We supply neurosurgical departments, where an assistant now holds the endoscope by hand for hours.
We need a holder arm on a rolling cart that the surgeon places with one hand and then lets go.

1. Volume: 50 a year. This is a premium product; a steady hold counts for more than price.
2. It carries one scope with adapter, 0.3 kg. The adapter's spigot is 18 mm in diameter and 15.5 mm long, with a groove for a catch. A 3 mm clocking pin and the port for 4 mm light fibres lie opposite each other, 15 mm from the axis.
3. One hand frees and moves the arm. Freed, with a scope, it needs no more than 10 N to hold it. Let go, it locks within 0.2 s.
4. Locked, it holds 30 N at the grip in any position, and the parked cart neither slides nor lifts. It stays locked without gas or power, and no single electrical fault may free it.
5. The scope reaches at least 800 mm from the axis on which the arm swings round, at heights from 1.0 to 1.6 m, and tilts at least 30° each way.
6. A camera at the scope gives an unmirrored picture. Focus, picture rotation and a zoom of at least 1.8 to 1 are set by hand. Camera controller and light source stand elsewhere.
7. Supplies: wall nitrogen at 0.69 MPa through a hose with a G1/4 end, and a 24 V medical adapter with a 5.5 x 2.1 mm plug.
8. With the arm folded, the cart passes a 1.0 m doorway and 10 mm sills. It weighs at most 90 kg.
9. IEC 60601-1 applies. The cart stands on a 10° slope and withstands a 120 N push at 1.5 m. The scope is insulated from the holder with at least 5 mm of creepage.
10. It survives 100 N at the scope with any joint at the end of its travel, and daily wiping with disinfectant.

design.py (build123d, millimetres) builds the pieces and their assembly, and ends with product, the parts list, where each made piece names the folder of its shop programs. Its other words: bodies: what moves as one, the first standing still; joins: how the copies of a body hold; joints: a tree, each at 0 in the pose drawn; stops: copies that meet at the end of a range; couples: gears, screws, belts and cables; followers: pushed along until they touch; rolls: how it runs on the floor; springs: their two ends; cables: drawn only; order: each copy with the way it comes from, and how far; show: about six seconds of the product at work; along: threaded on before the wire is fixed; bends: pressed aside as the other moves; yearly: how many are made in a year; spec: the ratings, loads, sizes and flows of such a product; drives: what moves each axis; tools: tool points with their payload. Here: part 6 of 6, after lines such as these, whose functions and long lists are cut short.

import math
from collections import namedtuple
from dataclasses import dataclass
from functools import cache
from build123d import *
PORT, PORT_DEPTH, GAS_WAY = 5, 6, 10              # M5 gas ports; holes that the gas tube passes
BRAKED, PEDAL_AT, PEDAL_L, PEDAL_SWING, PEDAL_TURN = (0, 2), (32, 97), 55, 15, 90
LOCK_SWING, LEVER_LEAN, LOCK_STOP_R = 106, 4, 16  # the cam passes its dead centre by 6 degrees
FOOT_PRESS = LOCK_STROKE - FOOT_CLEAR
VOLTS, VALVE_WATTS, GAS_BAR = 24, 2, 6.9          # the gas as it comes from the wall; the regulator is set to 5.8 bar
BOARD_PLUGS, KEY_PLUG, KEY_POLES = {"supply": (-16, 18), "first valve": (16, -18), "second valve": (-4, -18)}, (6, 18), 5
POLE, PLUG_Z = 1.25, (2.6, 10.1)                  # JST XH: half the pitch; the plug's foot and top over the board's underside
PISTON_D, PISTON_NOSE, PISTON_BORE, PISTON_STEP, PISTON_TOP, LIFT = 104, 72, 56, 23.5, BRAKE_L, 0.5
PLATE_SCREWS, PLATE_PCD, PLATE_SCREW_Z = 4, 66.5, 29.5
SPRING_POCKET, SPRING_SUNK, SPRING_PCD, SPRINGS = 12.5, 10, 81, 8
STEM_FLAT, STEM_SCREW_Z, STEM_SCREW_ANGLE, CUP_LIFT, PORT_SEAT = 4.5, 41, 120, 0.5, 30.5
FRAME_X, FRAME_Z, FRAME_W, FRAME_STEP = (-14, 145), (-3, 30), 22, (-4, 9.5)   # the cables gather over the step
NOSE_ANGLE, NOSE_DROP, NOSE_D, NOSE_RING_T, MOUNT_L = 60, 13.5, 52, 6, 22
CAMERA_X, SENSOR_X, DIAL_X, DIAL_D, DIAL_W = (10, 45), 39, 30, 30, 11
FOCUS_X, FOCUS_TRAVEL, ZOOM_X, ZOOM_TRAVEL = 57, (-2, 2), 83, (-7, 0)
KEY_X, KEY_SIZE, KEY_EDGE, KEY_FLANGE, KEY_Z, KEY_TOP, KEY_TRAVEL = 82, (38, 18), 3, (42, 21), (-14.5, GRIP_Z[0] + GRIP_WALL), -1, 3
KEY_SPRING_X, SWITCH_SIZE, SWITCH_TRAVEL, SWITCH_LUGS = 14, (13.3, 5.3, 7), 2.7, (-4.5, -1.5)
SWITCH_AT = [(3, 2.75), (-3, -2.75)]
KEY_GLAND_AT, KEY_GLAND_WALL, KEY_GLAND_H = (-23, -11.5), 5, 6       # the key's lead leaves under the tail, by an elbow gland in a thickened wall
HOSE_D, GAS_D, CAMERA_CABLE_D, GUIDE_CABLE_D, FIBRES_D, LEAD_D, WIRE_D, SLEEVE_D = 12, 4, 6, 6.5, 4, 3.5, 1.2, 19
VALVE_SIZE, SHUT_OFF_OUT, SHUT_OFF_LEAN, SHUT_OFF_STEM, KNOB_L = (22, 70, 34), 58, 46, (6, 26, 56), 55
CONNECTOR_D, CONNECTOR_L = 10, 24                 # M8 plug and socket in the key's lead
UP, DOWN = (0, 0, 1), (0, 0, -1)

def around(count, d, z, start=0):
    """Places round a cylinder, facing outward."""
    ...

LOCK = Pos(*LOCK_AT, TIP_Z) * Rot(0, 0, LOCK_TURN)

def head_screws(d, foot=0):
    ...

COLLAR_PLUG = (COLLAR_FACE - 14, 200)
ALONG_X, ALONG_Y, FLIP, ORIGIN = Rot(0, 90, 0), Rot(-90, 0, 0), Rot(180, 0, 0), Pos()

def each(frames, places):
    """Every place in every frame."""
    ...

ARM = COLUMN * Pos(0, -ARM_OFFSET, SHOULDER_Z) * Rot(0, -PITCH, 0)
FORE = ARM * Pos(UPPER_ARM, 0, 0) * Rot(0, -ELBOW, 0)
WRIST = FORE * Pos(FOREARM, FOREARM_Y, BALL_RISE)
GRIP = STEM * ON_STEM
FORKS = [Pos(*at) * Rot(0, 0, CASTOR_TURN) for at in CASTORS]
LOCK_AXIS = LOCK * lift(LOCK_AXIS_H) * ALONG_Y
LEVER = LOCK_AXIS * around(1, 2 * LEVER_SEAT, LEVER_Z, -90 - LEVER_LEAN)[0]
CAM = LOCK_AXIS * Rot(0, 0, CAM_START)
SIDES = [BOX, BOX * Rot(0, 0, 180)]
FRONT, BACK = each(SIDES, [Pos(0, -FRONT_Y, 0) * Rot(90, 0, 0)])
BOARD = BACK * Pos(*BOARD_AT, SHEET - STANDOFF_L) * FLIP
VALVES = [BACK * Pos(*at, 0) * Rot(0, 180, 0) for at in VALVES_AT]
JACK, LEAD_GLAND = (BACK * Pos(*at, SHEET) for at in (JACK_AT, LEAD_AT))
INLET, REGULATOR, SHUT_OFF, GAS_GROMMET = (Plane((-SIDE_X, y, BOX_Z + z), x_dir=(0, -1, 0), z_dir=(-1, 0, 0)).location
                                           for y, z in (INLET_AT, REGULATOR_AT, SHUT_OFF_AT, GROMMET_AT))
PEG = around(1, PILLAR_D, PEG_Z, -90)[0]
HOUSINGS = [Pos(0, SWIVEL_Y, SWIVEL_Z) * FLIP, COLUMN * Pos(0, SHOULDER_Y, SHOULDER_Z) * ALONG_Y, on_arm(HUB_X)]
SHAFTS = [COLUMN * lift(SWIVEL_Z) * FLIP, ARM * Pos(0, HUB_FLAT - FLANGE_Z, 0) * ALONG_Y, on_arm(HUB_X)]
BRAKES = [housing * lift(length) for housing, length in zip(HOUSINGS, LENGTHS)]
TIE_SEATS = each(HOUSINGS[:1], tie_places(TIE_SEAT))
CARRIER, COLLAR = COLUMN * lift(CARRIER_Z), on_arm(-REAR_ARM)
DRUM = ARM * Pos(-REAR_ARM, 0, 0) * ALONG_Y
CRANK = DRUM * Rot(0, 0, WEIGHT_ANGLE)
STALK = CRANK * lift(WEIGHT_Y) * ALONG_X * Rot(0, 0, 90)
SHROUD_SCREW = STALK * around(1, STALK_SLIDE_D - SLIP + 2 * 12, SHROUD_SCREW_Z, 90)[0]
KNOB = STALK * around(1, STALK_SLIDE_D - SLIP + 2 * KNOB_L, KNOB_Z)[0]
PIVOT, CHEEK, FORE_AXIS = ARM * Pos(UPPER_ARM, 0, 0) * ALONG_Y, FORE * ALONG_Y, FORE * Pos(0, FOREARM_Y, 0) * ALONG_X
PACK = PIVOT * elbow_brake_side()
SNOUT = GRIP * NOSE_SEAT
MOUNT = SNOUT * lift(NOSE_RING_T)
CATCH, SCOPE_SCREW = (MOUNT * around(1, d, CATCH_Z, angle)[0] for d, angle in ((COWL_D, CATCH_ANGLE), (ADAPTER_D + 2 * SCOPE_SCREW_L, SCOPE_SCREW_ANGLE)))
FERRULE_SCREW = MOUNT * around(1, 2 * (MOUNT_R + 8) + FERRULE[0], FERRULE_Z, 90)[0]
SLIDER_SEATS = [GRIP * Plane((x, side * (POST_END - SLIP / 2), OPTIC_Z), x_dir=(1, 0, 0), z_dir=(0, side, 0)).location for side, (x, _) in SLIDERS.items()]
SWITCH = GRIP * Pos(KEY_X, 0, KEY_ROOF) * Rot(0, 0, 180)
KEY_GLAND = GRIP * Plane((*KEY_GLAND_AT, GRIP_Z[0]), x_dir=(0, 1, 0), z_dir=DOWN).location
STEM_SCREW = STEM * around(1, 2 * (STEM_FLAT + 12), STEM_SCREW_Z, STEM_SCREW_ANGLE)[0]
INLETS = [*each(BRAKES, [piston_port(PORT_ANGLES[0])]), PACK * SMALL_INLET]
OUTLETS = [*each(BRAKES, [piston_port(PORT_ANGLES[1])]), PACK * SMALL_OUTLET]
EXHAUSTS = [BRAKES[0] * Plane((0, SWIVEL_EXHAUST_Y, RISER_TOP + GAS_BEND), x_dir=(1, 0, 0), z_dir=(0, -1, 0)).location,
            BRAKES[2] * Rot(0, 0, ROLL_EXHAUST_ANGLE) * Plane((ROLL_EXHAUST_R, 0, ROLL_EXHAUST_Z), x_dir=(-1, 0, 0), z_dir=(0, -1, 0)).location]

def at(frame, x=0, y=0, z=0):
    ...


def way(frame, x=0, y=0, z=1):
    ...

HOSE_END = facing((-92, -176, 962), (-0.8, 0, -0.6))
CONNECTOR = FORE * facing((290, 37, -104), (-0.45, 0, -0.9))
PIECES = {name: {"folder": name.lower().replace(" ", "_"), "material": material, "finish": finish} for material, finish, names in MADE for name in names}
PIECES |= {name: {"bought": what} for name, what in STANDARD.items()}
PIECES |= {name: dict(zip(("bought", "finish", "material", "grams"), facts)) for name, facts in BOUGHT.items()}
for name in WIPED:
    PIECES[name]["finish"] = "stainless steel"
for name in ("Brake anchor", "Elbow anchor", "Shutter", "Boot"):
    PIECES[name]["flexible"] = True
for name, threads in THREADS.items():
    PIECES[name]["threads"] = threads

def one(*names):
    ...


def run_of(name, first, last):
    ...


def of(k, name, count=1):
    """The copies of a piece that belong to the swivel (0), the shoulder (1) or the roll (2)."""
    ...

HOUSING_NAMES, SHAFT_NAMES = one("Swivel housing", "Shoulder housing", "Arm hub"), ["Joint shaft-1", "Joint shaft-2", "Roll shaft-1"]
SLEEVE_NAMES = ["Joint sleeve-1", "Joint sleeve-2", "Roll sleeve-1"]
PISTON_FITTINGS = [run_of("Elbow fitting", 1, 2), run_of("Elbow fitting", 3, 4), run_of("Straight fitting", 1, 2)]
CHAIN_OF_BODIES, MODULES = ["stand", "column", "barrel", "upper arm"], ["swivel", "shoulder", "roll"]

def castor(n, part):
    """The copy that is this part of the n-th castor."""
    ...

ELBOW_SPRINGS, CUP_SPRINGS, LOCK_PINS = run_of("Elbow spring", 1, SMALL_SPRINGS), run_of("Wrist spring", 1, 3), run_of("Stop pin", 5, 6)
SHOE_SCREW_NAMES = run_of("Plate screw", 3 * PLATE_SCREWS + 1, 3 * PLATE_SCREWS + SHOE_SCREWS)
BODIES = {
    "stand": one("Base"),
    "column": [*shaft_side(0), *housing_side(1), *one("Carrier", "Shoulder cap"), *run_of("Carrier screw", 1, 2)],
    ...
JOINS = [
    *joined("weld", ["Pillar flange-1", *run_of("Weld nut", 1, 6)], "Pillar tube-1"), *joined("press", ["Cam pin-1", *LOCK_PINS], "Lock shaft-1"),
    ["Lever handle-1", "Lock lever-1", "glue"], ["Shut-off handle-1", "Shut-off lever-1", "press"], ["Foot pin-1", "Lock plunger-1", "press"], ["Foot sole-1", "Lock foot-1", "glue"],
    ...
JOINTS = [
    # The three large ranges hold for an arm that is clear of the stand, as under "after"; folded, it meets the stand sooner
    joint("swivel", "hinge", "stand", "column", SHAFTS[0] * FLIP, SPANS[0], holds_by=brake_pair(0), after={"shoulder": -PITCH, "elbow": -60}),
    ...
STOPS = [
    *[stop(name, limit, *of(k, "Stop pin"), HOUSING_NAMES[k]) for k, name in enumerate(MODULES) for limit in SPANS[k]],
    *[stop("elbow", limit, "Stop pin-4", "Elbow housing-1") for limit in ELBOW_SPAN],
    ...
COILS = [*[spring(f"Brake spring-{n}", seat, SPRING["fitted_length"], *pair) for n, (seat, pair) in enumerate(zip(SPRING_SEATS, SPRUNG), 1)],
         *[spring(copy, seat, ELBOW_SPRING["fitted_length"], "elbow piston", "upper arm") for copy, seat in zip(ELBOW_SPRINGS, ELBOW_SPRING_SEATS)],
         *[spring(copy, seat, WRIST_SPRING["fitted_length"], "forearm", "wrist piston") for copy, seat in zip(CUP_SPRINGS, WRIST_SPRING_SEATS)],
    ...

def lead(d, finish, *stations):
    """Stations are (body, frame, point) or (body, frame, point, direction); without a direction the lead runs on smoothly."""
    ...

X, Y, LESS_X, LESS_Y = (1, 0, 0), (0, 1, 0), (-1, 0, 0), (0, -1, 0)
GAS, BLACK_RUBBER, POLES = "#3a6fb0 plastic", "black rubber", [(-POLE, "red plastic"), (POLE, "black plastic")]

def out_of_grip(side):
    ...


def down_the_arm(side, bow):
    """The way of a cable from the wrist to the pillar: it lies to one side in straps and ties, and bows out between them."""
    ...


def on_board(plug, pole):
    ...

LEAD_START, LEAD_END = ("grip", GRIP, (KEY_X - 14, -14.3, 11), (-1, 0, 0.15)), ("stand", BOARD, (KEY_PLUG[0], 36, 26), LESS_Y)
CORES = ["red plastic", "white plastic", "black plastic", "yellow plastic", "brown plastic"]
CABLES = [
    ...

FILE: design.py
    *[lead(WIRE_D, colour, *[("grip", SWITCH, (x, y, SWITCH_SIZE[2] / 2), Y) for y in (start, FRAME_W / 2 - 1)], LEAD_START)
      for (x, start), colour in zip([(x + lug, y + SWITCH_SIZE[1] / 2 + 2) for x, y in SWITCH_AT for lug in SWITCH_LUGS], CORES[:2] + CORES[3:])],
    lead(LEAD_D, "#55585a rubber", LEAD_START, ("grip", GRIP, (DIAL_X + DIAL_W / 2, -15.5, 11.4), LESS_X), ("grip", GRIP, (-8, -14, 13), LESS_X),
         ("grip", KEY_GLAND, (0, 0, -KEY_GLAND_WALL), UP), ("grip", KEY_GLAND, (0, 0, 2), UP), *[("grip", KEY_GLAND, (0, y, KEY_GLAND_H), LESS_Y) for y in (-4, -14)],
         *out_of_grip(0), ("forearm", FORE, (316, 27, -42)), *[("forearm", CONNECTOR, (0, 0, z), UP) for z in (-CONNECTOR_L, -9)]),
    lead(LEAD_D, "#55585a rubber", *[("forearm", CONNECTOR, (0, 0, z), UP) for z in (11, CONNECTOR_L)], *down_the_arm(0, 0),
         ("stand", ORIGIN, (-95, -20, 900)), ("stand", ORIGIN, (-120, 40, 660)), ("stand", ORIGIN, (-225, 95, 500)), ("stand", ORIGIN, (-286, 110, 360)),
         ("stand", ORIGIN, (-208, 125, 225)), ("stand", LEAD_GLAND, (35, 0, 50)), ("stand", LEAD_GLAND, (0, 0, 24), DOWN), ("stand", LEAD_GLAND, (0, 0, -10), DOWN),
         ("stand", BOARD, (KEY_PLUG[0] + 12, 56, 24)), LEAD_END),
    *[lead(WIRE_D, colour, LEAD_END, *on_board(KEY_PLUG, POLE * (2 * k + 1 - KEY_POLES))) for k, colour in enumerate(CORES)],
    *[lead(WIRE_D, colour, ("stand", JACK, (pole, 0, -13), DOWN), ("stand", BOARD, (BOARD_PLUGS["supply"][0] + pole, 45, 22)), *on_board(BOARD_PLUGS["supply"], pole))
      for pole, colour in POLES],
    *[lead(WIRE_D, colour, ("stand", valve, (-pole, -VALVE_SIZE[1] / 2 - 13, 28), LESS_Y), ("stand", BOARD, (plug[0] + pole + bow, -28, 24)), *on_board(plug, pole))
      for valve, plug, bow in zip(VALVES, list(BOARD_PLUGS.values())[1:], (12, 0)) for pole, colour in POLES],
]


# ---------------------------------------------------------------- order of assembly

def step(copies, frame=ORIGIN, side=UP, travel=60):
    """The copies come from this side of the frame."""
    return {"put": [copies] if isinstance(copies, str) else copies, "from": way(frame, *side), "travel": travel}


def group(name, first, *steps):
    return {"group": name, "steps": [{"put": [first] if isinstance(first, str) else first}, *steps]}


def radial(copies, places, travel=30):
    return [step(copy, place, UP, travel) for copy, place in zip(copies, places)]


def bearing(size, n):
    return [f"{size} bearing inner-{n}", f"{size} bearing outer-{n}"]


def flange_steps(k):
    name = f"{MODULES[k]} shaft"
    return [group(name, SHAFT_NAMES[k], step(of(k, "Stop pin"), SHAFTS[k], UP, 30)), step(f"@{name}", SHAFTS[k], UP, 20), step(of(k, "Flange screw", 4), SHAFTS[k], UP, 30)]


def bearing_steps(k):
    """Both bearings are pressed into the bare housing, with the sleeve on a mandrel between them; the shaft slides in later."""
    return [step(bearing("Main", 2 * k + 1), HOUSINGS[k], DOWN, 30), step(SLEEVE_NAMES[k], BRAKES[k], UP, 150), step(bearing("Main", 2 * k + 2), BRAKES[k], UP, 50)]


def brake_steps(k):
    frame, name, (fixed, moving) = BRAKES[k], MODULES[k], of(k, "Brake lining", 2)
    return [step(of(k, "Disc spacer"), frame, UP, 90),
            group(f"{name} floor", of(k, "Brake floor"), step(fixed, frame, UP, 10)), step(f"@{name} floor", frame, UP, 100),
            step(of(k, "Brake disc"), frame, UP, 90), step(of(k, "Ring nut"), frame, UP, 90),
            group(f"{name} plate", of(k, "Pressure plate"), step(moving, frame, DOWN, 10)),
            group(f"{name} piston", of(k, "Brake piston"), step(of(k, "Piston seal"), frame, UP, 14)),
            group(f"{name} cylinder", of(k, "Brake cylinder"), step(of(k, "Nose seal"), frame, UP, 20), step(f"@{name} piston", frame, UP, 30),
                  step(f"@{name} plate", frame, DOWN, 20), step(of(k, "Plate screw", PLATE_SCREWS), frame, UP, 30)),
            step(f"@{name} cylinder", frame, UP, 100), step(of(k, "Brake spring", SPRINGS), frame, UP, 60),
            step(of(k, "Brake anchor"), frame, UP, 60), step(of(k, "Brake cover"), frame, UP, 60), step(of(k, "Brake screw", 6), frame, UP, 90),
            step(of(k, "Anchor screw", 2), frame, UP, 60), step(PISTON_FITTINGS[k], frame, UP, 20)]


def panel_steps(k):
    nuts = of(k, "Clinch nut", 4)
    return [step(nuts[:2], ORIGIN, LESS_Y, 10), step(nuts[2:], SIDES[k], LESS_X, 10)]


# Ring nuts, stalk, weights, wrist socket, wrist cap, set screws and the arm's screws go in with medium threadlocker
# Each brake is built with its mouth up: the swivel upside down on the bench, the others with the joint turned to suit.
# Gas tubes and wires are drawn through as the joints are built, and pushed into their fittings before the lid, cap or sleeve goes on
# The roll's outlet tube is laid through the arm tube with a long end. The elbow's conduit slides over that end, which is then cut and pushed into the inlet outside.
# The elbow's outlet tube and the wrist's tube each come with their module, and meet in the union as the capsule goes on.
# The chain is laid round the elbow's sprocket on the bench, and goes in with it. Its long end is drawn to the drum, whose back is still open,
# wound round the free rear sprocket and drawn back to the hatch. It is timed with the elbow at mid range and the crank at the middle of its slot,
# and tightened once the back core is in. Here it is threaded in one step
ORDER = [
    {"put": one("Base")},
    step("Lock spring-1"), step("Lock plunger-1", travel=140),
    group("foot", "Lock foot-1", step("Foot sole-1", ORIGIN, DOWN, 10), step("Foot spring-1", travel=80)), step("@foot", ORIGIN, DOWN, 40), step("Foot pin-1", LOCK, X, 20),
    *[step([castor(n, part) for part in ("stem", "fork", "wheel", "pedal")[:4 if n - 1 in BRAKED else 3]], ORIGIN, DOWN, 90) for n in range(1, 5)],
    group("lock shaft", "Lock shaft-1", step(LOCK_PINS, LOCK_AXIS, DOWN, 20), step("Lock lever-1", LEVER, UP, 40), step("Lever screw-1", LOCK_AXIS, UP, 10),
          step("Lever handle-1", LEVER, UP, 110)),
    group("floor lock", "Lock housing-1", step("Lock cam-1", ORIGIN, DOWN), step("@lock shaft", LOCK_AXIS, UP, 80), step("Cam pin-1", CAM, Y)),
    step("@floor lock", travel=30), step(run_of("Lock screw", 1, 4), travel=80), step("Lock cap-1", travel=20), step(run_of("Lock cap screw", 1, 2), travel=30),
    group("pillar", "Pillar flange-1", step("Pillar tube-1", travel=20),
          *[{"put": [nut], "path": [[2 * c for c in way(place, *DOWN)], [0, 0, 60]]} for nut, place in zip(run_of("Weld nut", 1, 6), head_screws(1))]),
    step("@pillar", travel=20),
    step(run_of("Pillar washer", 1, 6), travel=20), step(run_of("Pillar bolt", 1, 6), travel=40), step("Pillar grommet-1", ORIGIN, Y, 10),
    group("right side", "Right panel-1", *panel_steps(0)),
    group("left side", "Left panel-1", *panel_steps(1), step("Gas inlet-1", INLET, UP, 20), step("Inlet nut-1", INLET, DOWN, 20), step(one("Regulator", "Regulator knob"), INLET, UP, 20),
          step(run_of("Box screw", 5, 6), INLET, DOWN, 20), step(one("Shut-off valve", "Shut-off lever", "Shut-off handle"), INLET, UP, 20),
          step(run_of("Panel screw", 9, 10), INLET, DOWN, 20), step("Grommet-1", INLET, UP, 10)),
    step("Box plinth-1", travel=920), step("@right side", ORIGIN, X), step("@left side", ORIGIN, LESS_X), step(run_of("Box screw", 1, 4), travel=20),
    step("Box lid-1", travel=480), step(run_of("Panel screw", 5, 6), ORIGIN, X, 20), step(run_of("Panel screw", 7, 8), ORIGIN, LESS_X, 20),
    group("front", "Front cover-1", step(run_of("Weld stud", 1, 4), FRONT, DOWN, 15)), step("@front", FRONT, UP, 20),
    step(run_of("Cover washer", 1, 4), FRONT, DOWN, 15), step(run_of("Cover nut", 1, 4), FRONT, DOWN, 15),
    step("Hose peg-1", PEG, UP, 100), step("Peg screw-1", PEG, DOWN, 20),
    step("Pillar head-1", travel=80), *radial(run_of("Head screw", 1, 6), head_screws(1)),

    group("carrier", "Shoulder housing-1", *bearing_steps(1), step("Carrier-1", ORIGIN, DOWN), step(run_of("Carrier screw", 1, 2), ORIGIN, DOWN, 140), *flange_steps(0)),
    group("swivel", "Swivel housing-1", *bearing_steps(0), step("@carrier", travel=150), *brake_steps(0), step("Exhaust valve-1", BRAKES[0], UP, 20),
          step("Swivel lid-1", ORIGIN, DOWN, 30)),
    step("@swivel", ORIGIN, Y, 40), *radial(run_of("Tie screw", 1, 2), TIE_SEATS, 150), *radial(run_of("Hole plug", 1, 2), TIE_SEATS),
    group("hub", "Arm hub-1", *bearing_steps(2), step("Rear sleeve-1", ARM, LESS_X, 30), step("Screw plug-1", ARM, LESS_Y, 20), *flange_steps(1)),
    step("@hub", SHAFTS[1], DOWN, 150), *brake_steps(1), step("Shoulder cap-1", BRAKES[1], UP, 80),

    group("rear shaft", "Rear shaft-1", step("Shaft key-1", CRANK, X, 10), step("Sprocket-1", DRUM, DOWN, 50), step("Pivot spacer-1", DRUM, DOWN, 30)),
    group("core", "Back core-1", step(bearing("Pivot", 2), DRUM, DOWN, 20)),
    group("drum", "Drum housing-1", step(bearing("Pivot", 1), DRUM, UP, 100), step("@rear shaft", DRUM, UP, 100),
          {"put": one("Shutter"), "in_place": "opened"}, step("Collar-1", COLLAR, UP, 60),
          step(run_of("Collar screw", 1, 2), COLLAR, UP, 80), step("Screw plug-2", COLLAR * around(1, 1, *COLLAR_PLUG)[0], UP, 20), *flange_steps(2)),
    step("@drum", ARM, LESS_X, 300), *brake_steps(2), step("Exhaust valve-2", EXHAUSTS[1], LESS_X, 30),
    group("tube", "Arm tube-1", step(run_of("Tube clamp", 1, 2), ARM, LESS_X, 80), step(run_of("Clamp screw", 1, 2), ARM, DOWN, 40)),
    step("@tube", ARM, X, 90), step("Tube screw-1", ARM, Y, 20),
    step("Barrel sleeve-1", ARM, X, 430), step("Barrel dome-1", ARM, X, 320),

    group("cheek", "Elbow shaft-1", step("Cheek-1", CHEEK, DOWN, 20), step(run_of("Short screw", 1, 6), CHEEK, DOWN, 20), step("Stop pin-4", CHEEK, UP, 20),
          step(bearing("Pivot", 3), CHEEK, UP, 90), step("Pivot spacer-2", CHEEK, UP, 80), step("Shaft key-2", CHEEK, X, 10)),
    group("shoe", "Elbow shoe-1", step("Elbow lining-2", PACK, DOWN, 10)),
    group("elbow piston", "Elbow piston-1", step("Elbow piston seal-1", PACK, UP, 14)),
    group("elbow cylinder", "Elbow cylinder-1", step("Elbow nose seal-1", PACK, UP, 20), step("@elbow piston", PACK, UP, 30), step("@shoe", PACK, DOWN, 20),
          step(SHOE_SCREW_NAMES, PACK, UP, 30), step("Elbow fitting-6", PACK, UP, 10), step("Elbow fitting-5", INLETS[3], UP, 10)),
    group("plug", "Elbow plug-1", step("Conduit-1", ARM, LESS_X, 20)),
    group("elbow", "Elbow housing-1", step("Sprocket-2", PIVOT, LESS_X, 70), step("@cheek", PIVOT, DOWN, 100), step("Pivot spacer-3", PIVOT), step("Wave spring-1", PIVOT),
          step(bearing("Pivot", 4), PIVOT), step("Pack spacer-1", PIVOT), step("Elbow lining-1", PIVOT), step("Elbow disc-1", PIVOT),
          step("Locknut-1", PIVOT), step("@elbow cylinder", PIVOT), step(ELBOW_SPRINGS, PIVOT),
          step("Elbow anchor-1", PIVOT), step(run_of("Elbow anchor screw", 1, 2), PIVOT), step("Elbow cover-1", PIVOT), step(run_of("Elbow screw", 1, 6), PIVOT),
          step("@plug", ARM, LESS_X, 20), step(run_of("Plug screw", 1, 4), ARM, LESS_X)),
    step("@elbow", ARM, X, 260), step("Tube pin-1", ARM, LESS_Y, 10), {"put": one("Chain"), "in_place": "threaded"},
    step("@core", DRUM, UP, 40), step(run_of("Core screw", 1, 4), DRUM, UP, 40), step("Back shell-1", DRUM, UP, 40),
    step("Rest pad-1", ARM, UP, 20), step(run_of("Pad screw", 1, 2), ARM, UP, 30),
    step("Elbow cap-1", CHEEK, DOWN, 20), step(run_of("Cap screw", 1, 4), CHEEK, DOWN, 20),
    step("Capsule base-1", FORE, X, 20), step(run_of("Flange screw", 13, 14), FORE, X, 40), step("Tube union-1", FORE, X, 20),

    group("socket", "Wrist socket-1", step("Socket lining-1", WRIST, DOWN, 20)),
    group("cup", "Wrist cup-1", step("Cup lining-1", WRIST, UP, 10)),
    group("wrist piston", "Wrist piston-1", step("Cup nose seal-1", WRIST, UP, 10), step("Cup seal-1", WRIST, DOWN, 12), step("Seat spring-1", WRIST, UP, 20)),
    group("forearm", "Wrist housing-1", step("Cup pin-1", WRIST, UP, 30), step("@cup", WRIST), step("Wrist ball-1", WRIST), step("@socket", WRIST), step("@wrist piston", WRIST, DOWN),
          step(CUP_SPRINGS, WRIST, DOWN, 30), step("Wrist cap-1", WRIST, DOWN, 20), step("Straight fitting-3", FORE, LESS_X, 10), step("Wrist neck-1", FORE, LESS_X, 30),
          step(run_of("Neck screw", 1, 2), FORE, LESS_X, 90), step("Forearm tube-1", FORE, LESS_X), step("Neck pin-1", FORE, Y, 10), step("Capsule-1", FORE, LESS_X),
          step("Capsule pin-1", FORE, Y, 30), step("Boot-1", WRIST)),
    step("@forearm", FORE, X, 30), *radial(run_of("Capsule screw", 1, 3), each([FORE_AXIS], around(3, 1, 0, 90))),

    group("zoom", "Lens cell-1", step("Lens-1", GRIP, LESS_X, 10), step("Zoom seal-1", GRIP, LESS_X, 15), step("Zoom seal-2", GRIP, X, 10)),
    group("focus", "Focus tube-1", step("Objective-1", GRIP, X, 10), step("@zoom", GRIP, LESS_X, 50), step("Focus seal-1", GRIP, LESS_X, 10),
          step("Focus seal-2", GRIP, X, 15)),
    group("camera", "Camera head-1", step(one("Slip ring", "Slip rotor"), GRIP, LESS_X, 10)),
    group("nose ring", "Nose ring-1", step("Mount seal-1", SNOUT, DOWN, 10), step("Mount seal-2", SNOUT, UP, 10)),
    group("nose", "Scope mount-1", step(one("Window", "Scope pin"), MOUNT, UP, 30), step("@nose ring", SNOUT, DOWN, 20), step(run_of("Mount bush", 1, 4), SNOUT, UP, 40),
          step("Nose collar-1", SNOUT, DOWN, 40), step("Scope screw-1", SCOPE_SCREW, UP, 30), step(one("Catch body", "Catch pin"), CATCH, UP, 30),
          step("Guide ferrule-1", SNOUT, DOWN, 30), step("Ferrule screw-1", FERRULE_SCREW, UP, 15)),   # the finished guide is laid in the far cover as that goes on
    group("grip", "Grip frame-1", step("Roof prism-1", GRIP, Y, 30), step("Prism lid-1", GRIP, Y, 10),
          step("@focus", GRIP, LESS_X, 130), step("Dial ring-1", GRIP, UP, 30), step("Dial-1", GRIP, UP, 40),
          step("@camera", GRIP, LESS_X, 80), step(one("Dial screw", "Ring screw"), GRIP, UP, 15), *[step([f"Key switch-{n}", f"Switch button-{n}"], GRIP, DOWN, 15) for n in (1, 2)],
          step("Grip foot-1", GRIP, DOWN, 20), step(run_of("Short screw", 7, 8), GRIP, DOWN, 40), step(run_of("Key spring", 1, 2), GRIP, DOWN, 20),
          step("Release key-1", GRIP, DOWN, 20), step("Tail bushing-1", GRIP, LESS_X, 20),
          step("Near cover-1", GRIP, LESS_Y, 40), step("Far cover-1", GRIP, Y, 40),
          step([*run_of("Cover screw", 1, 6), "Drape screw-1"], GRIP, LESS_Y, 30), step(run_of("Cover screw", 7, 9), GRIP, Y, 30), step("Key gland-1", GRIP, DOWN, 15),
          step("@nose", SNOUT, UP, 40), *[step(run_of(name, 1, 4), SNOUT, UP, 40) for name in ("Mount washer", "Mount screw")],
          *radial(["Zoom post-1", "Slider-1", "Slider screw-1"], 3 * SLIDER_SEATS[:1]), *radial(["Slider post-1", "Slider-2", "Focus screw-1"], 3 * SLIDER_SEATS[1:])),
    step("@grip", WRIST, UP, 30), step("Stem screw-1", STEM_SCREW, UP, 20),   # the boot's lip is stretched over the foot's rim

    step("Stalk-1", STALK, UP, 60), step("Weight sleeve-1", STALK, UP, 140), step("Sleeve screw-1", SHROUD_SCREW, UP, 50),
    step("Counterweight-1", STALK, UP, 100), step("Stalk washer-1", STALK, UP, 20), step("Stalk screw-1", STALK, UP, 30),
    step("Trim weight-1", STALK, UP, 40), step("Weight knob-1", KNOB, UP, 60), step("Front weight-1", DRUM, DOWN, 30),

    group("back", "Back panel-1", step(run_of("Standoff", 1, 4), BACK, UP, 15), step("Control board-1", BOARD, UP, 20), step(run_of("Board screw", 1, 4), BOARD, UP, 20),
          step(run_of("Solenoid valve", 1, 2), BACK, DOWN, 20), step(run_of("Panel screw", 11, 14), BACK, UP, 20), step("Supply jack-1", BACK, UP, 20),
          step("Jack nut-1", BACK, DOWN, 20), step("Lead gland-1", BACK, UP, 20), step("Gland nut-1", BACK, DOWN, 20),
          step([*run_of("Board plug", 1, 3), "Key plug-1"], BOARD, UP, 15)),
    step("@back", BACK), step(run_of("Panel screw", 1, 4), BACK, UP, 20),
    group("hose end", "Hose coupling-1", step("Hose ferrule-1", INLET, UP, 30)), step("@hose end", INLET, UP, 20),
    group("probe", "Wall probe-1", step("Hose ferrule-2", HOSE_END, DOWN, 30)), step("@probe", ORIGIN, LESS_Y),
    step(one("Camera plug", "Light plug", "Guide coupling"), ORIGIN, LESS_Y, 30),
    group("connector", "Lead plug-1", step("Lead socket-1", CONNECTOR, UP, 20)), step("@connector", FORE, Y, 30),
    {"put": [*one("Arm strap", "Forearm strap"), *run_of("Cable tie", 1, 4)], "in_place": "tied"}]

# The gas passes through each large brake on its way to the wrist.
FLOWS = [{"of": "nitrogen", "bar": GAS_BAR, "in": at(inlet, z=-PORT_DEPTH), "out": at(outlet, z=-PORT_DEPTH), "bore": 1.2} for inlet, outlet in zip(INLETS, OUTLETS)]
RELEASED = {"key": KEY_TRAVEL, "wrist brake": CUP_LIFT, **{f"{name} brake": LIFT for name in (*MODULES, "elbow")}}

product = {
    "name": "Endoscope holder",
    "yearly": 50,
    "pieces": PIECES,
    "bodies": BODIES,
    "joins": JOINS,
    "joints": JOINTS,
    "stops": STOPS,
    "couples": [{"follows": "balance", "drive": "elbow", "between": ["Sprocket-1", "Sprocket-2"], "belt": "Chain-1"}],
    "followers": [{"joint": "floor lock", "between": one("Lock plunger", "Lock cam"), "toward": -1},
                  {"joint": "switch", "between": one("Switch button", "Release key"), "toward": -1},
                  {"joint": "second switch", "between": ["Switch button-2", "Release key-1"], "toward": -1}],
    "rolls": {"along": way(FORKS[0], -1, 0, 0), "wheels": [[f"wheel {n}", castor(n, "wheel")] for n in range(1, 5)]},
    # The boot is a bellows: it folds as a whole where the grip leans on it
    "bends": [*[["Boot-1", other] for other in one("Grip foot", "Stem screw", "Wrist ball") + run_of("Short screw", 7, 8)],
              *[[*of(k, "Brake anchor"), *of(k, "Brake piston")] for k in range(3)], one("Elbow anchor", "Elbow piston")],
    "springs": COILS,
    "cables": CABLES,
    "order": ORDER,
    "drives": [],   # the surgeon's hand moves every axis
    "tools": [{"on": "Scope mount-1", "at": at(MOUNT, z=MOUNT_L), "payload_kg": 0.3}],   # a scope with its adapter
    "show": [{"move": {"pedal": LOCK_SWING / 2, "foot": FOOT_PRESS, **{f"castor brake {k + 1}": PEDAL_SWING for k in BRAKED}}, "seconds": 0.3},
             {"move": {"pedal": LOCK_SWING, **RELEASED}, "seconds": 0.4},
             {"move": {"shoulder": 60, "elbow": -115, "swivel": -20}, "seconds": 2},
             {"move": {"swivel": 25, "roll": 25, "elbow": -135, "wrist.tilt": 20, "wrist.lean": 15, "wrist.turn": 40}, "seconds": 2},
             {"move": {**dict.fromkeys(RELEASED, 0), "zoom": ZOOM_TRAVEL[0], "image": 90}, "seconds": 0.8}],
    "spec": {"grams": 82000,
             "volts": VOLTS, "watts": 2 * VALVE_WATTS + 0.6, "mates": [["Gas inlet-1", "G1/4"]], "flows": FLOWS,
             # The brakes hold 30 N at the grip and slip above it; the structure bears a hand's 100 N against the stops.
             "loads": [{"on": "Scope mount-1", "newtons": 100, "way": [0, 0, -1]}, {"joint": "pedal", "newtons": 250}, {"in": "Brake cylinder-1", "bar": GAS_BAR}]},
}
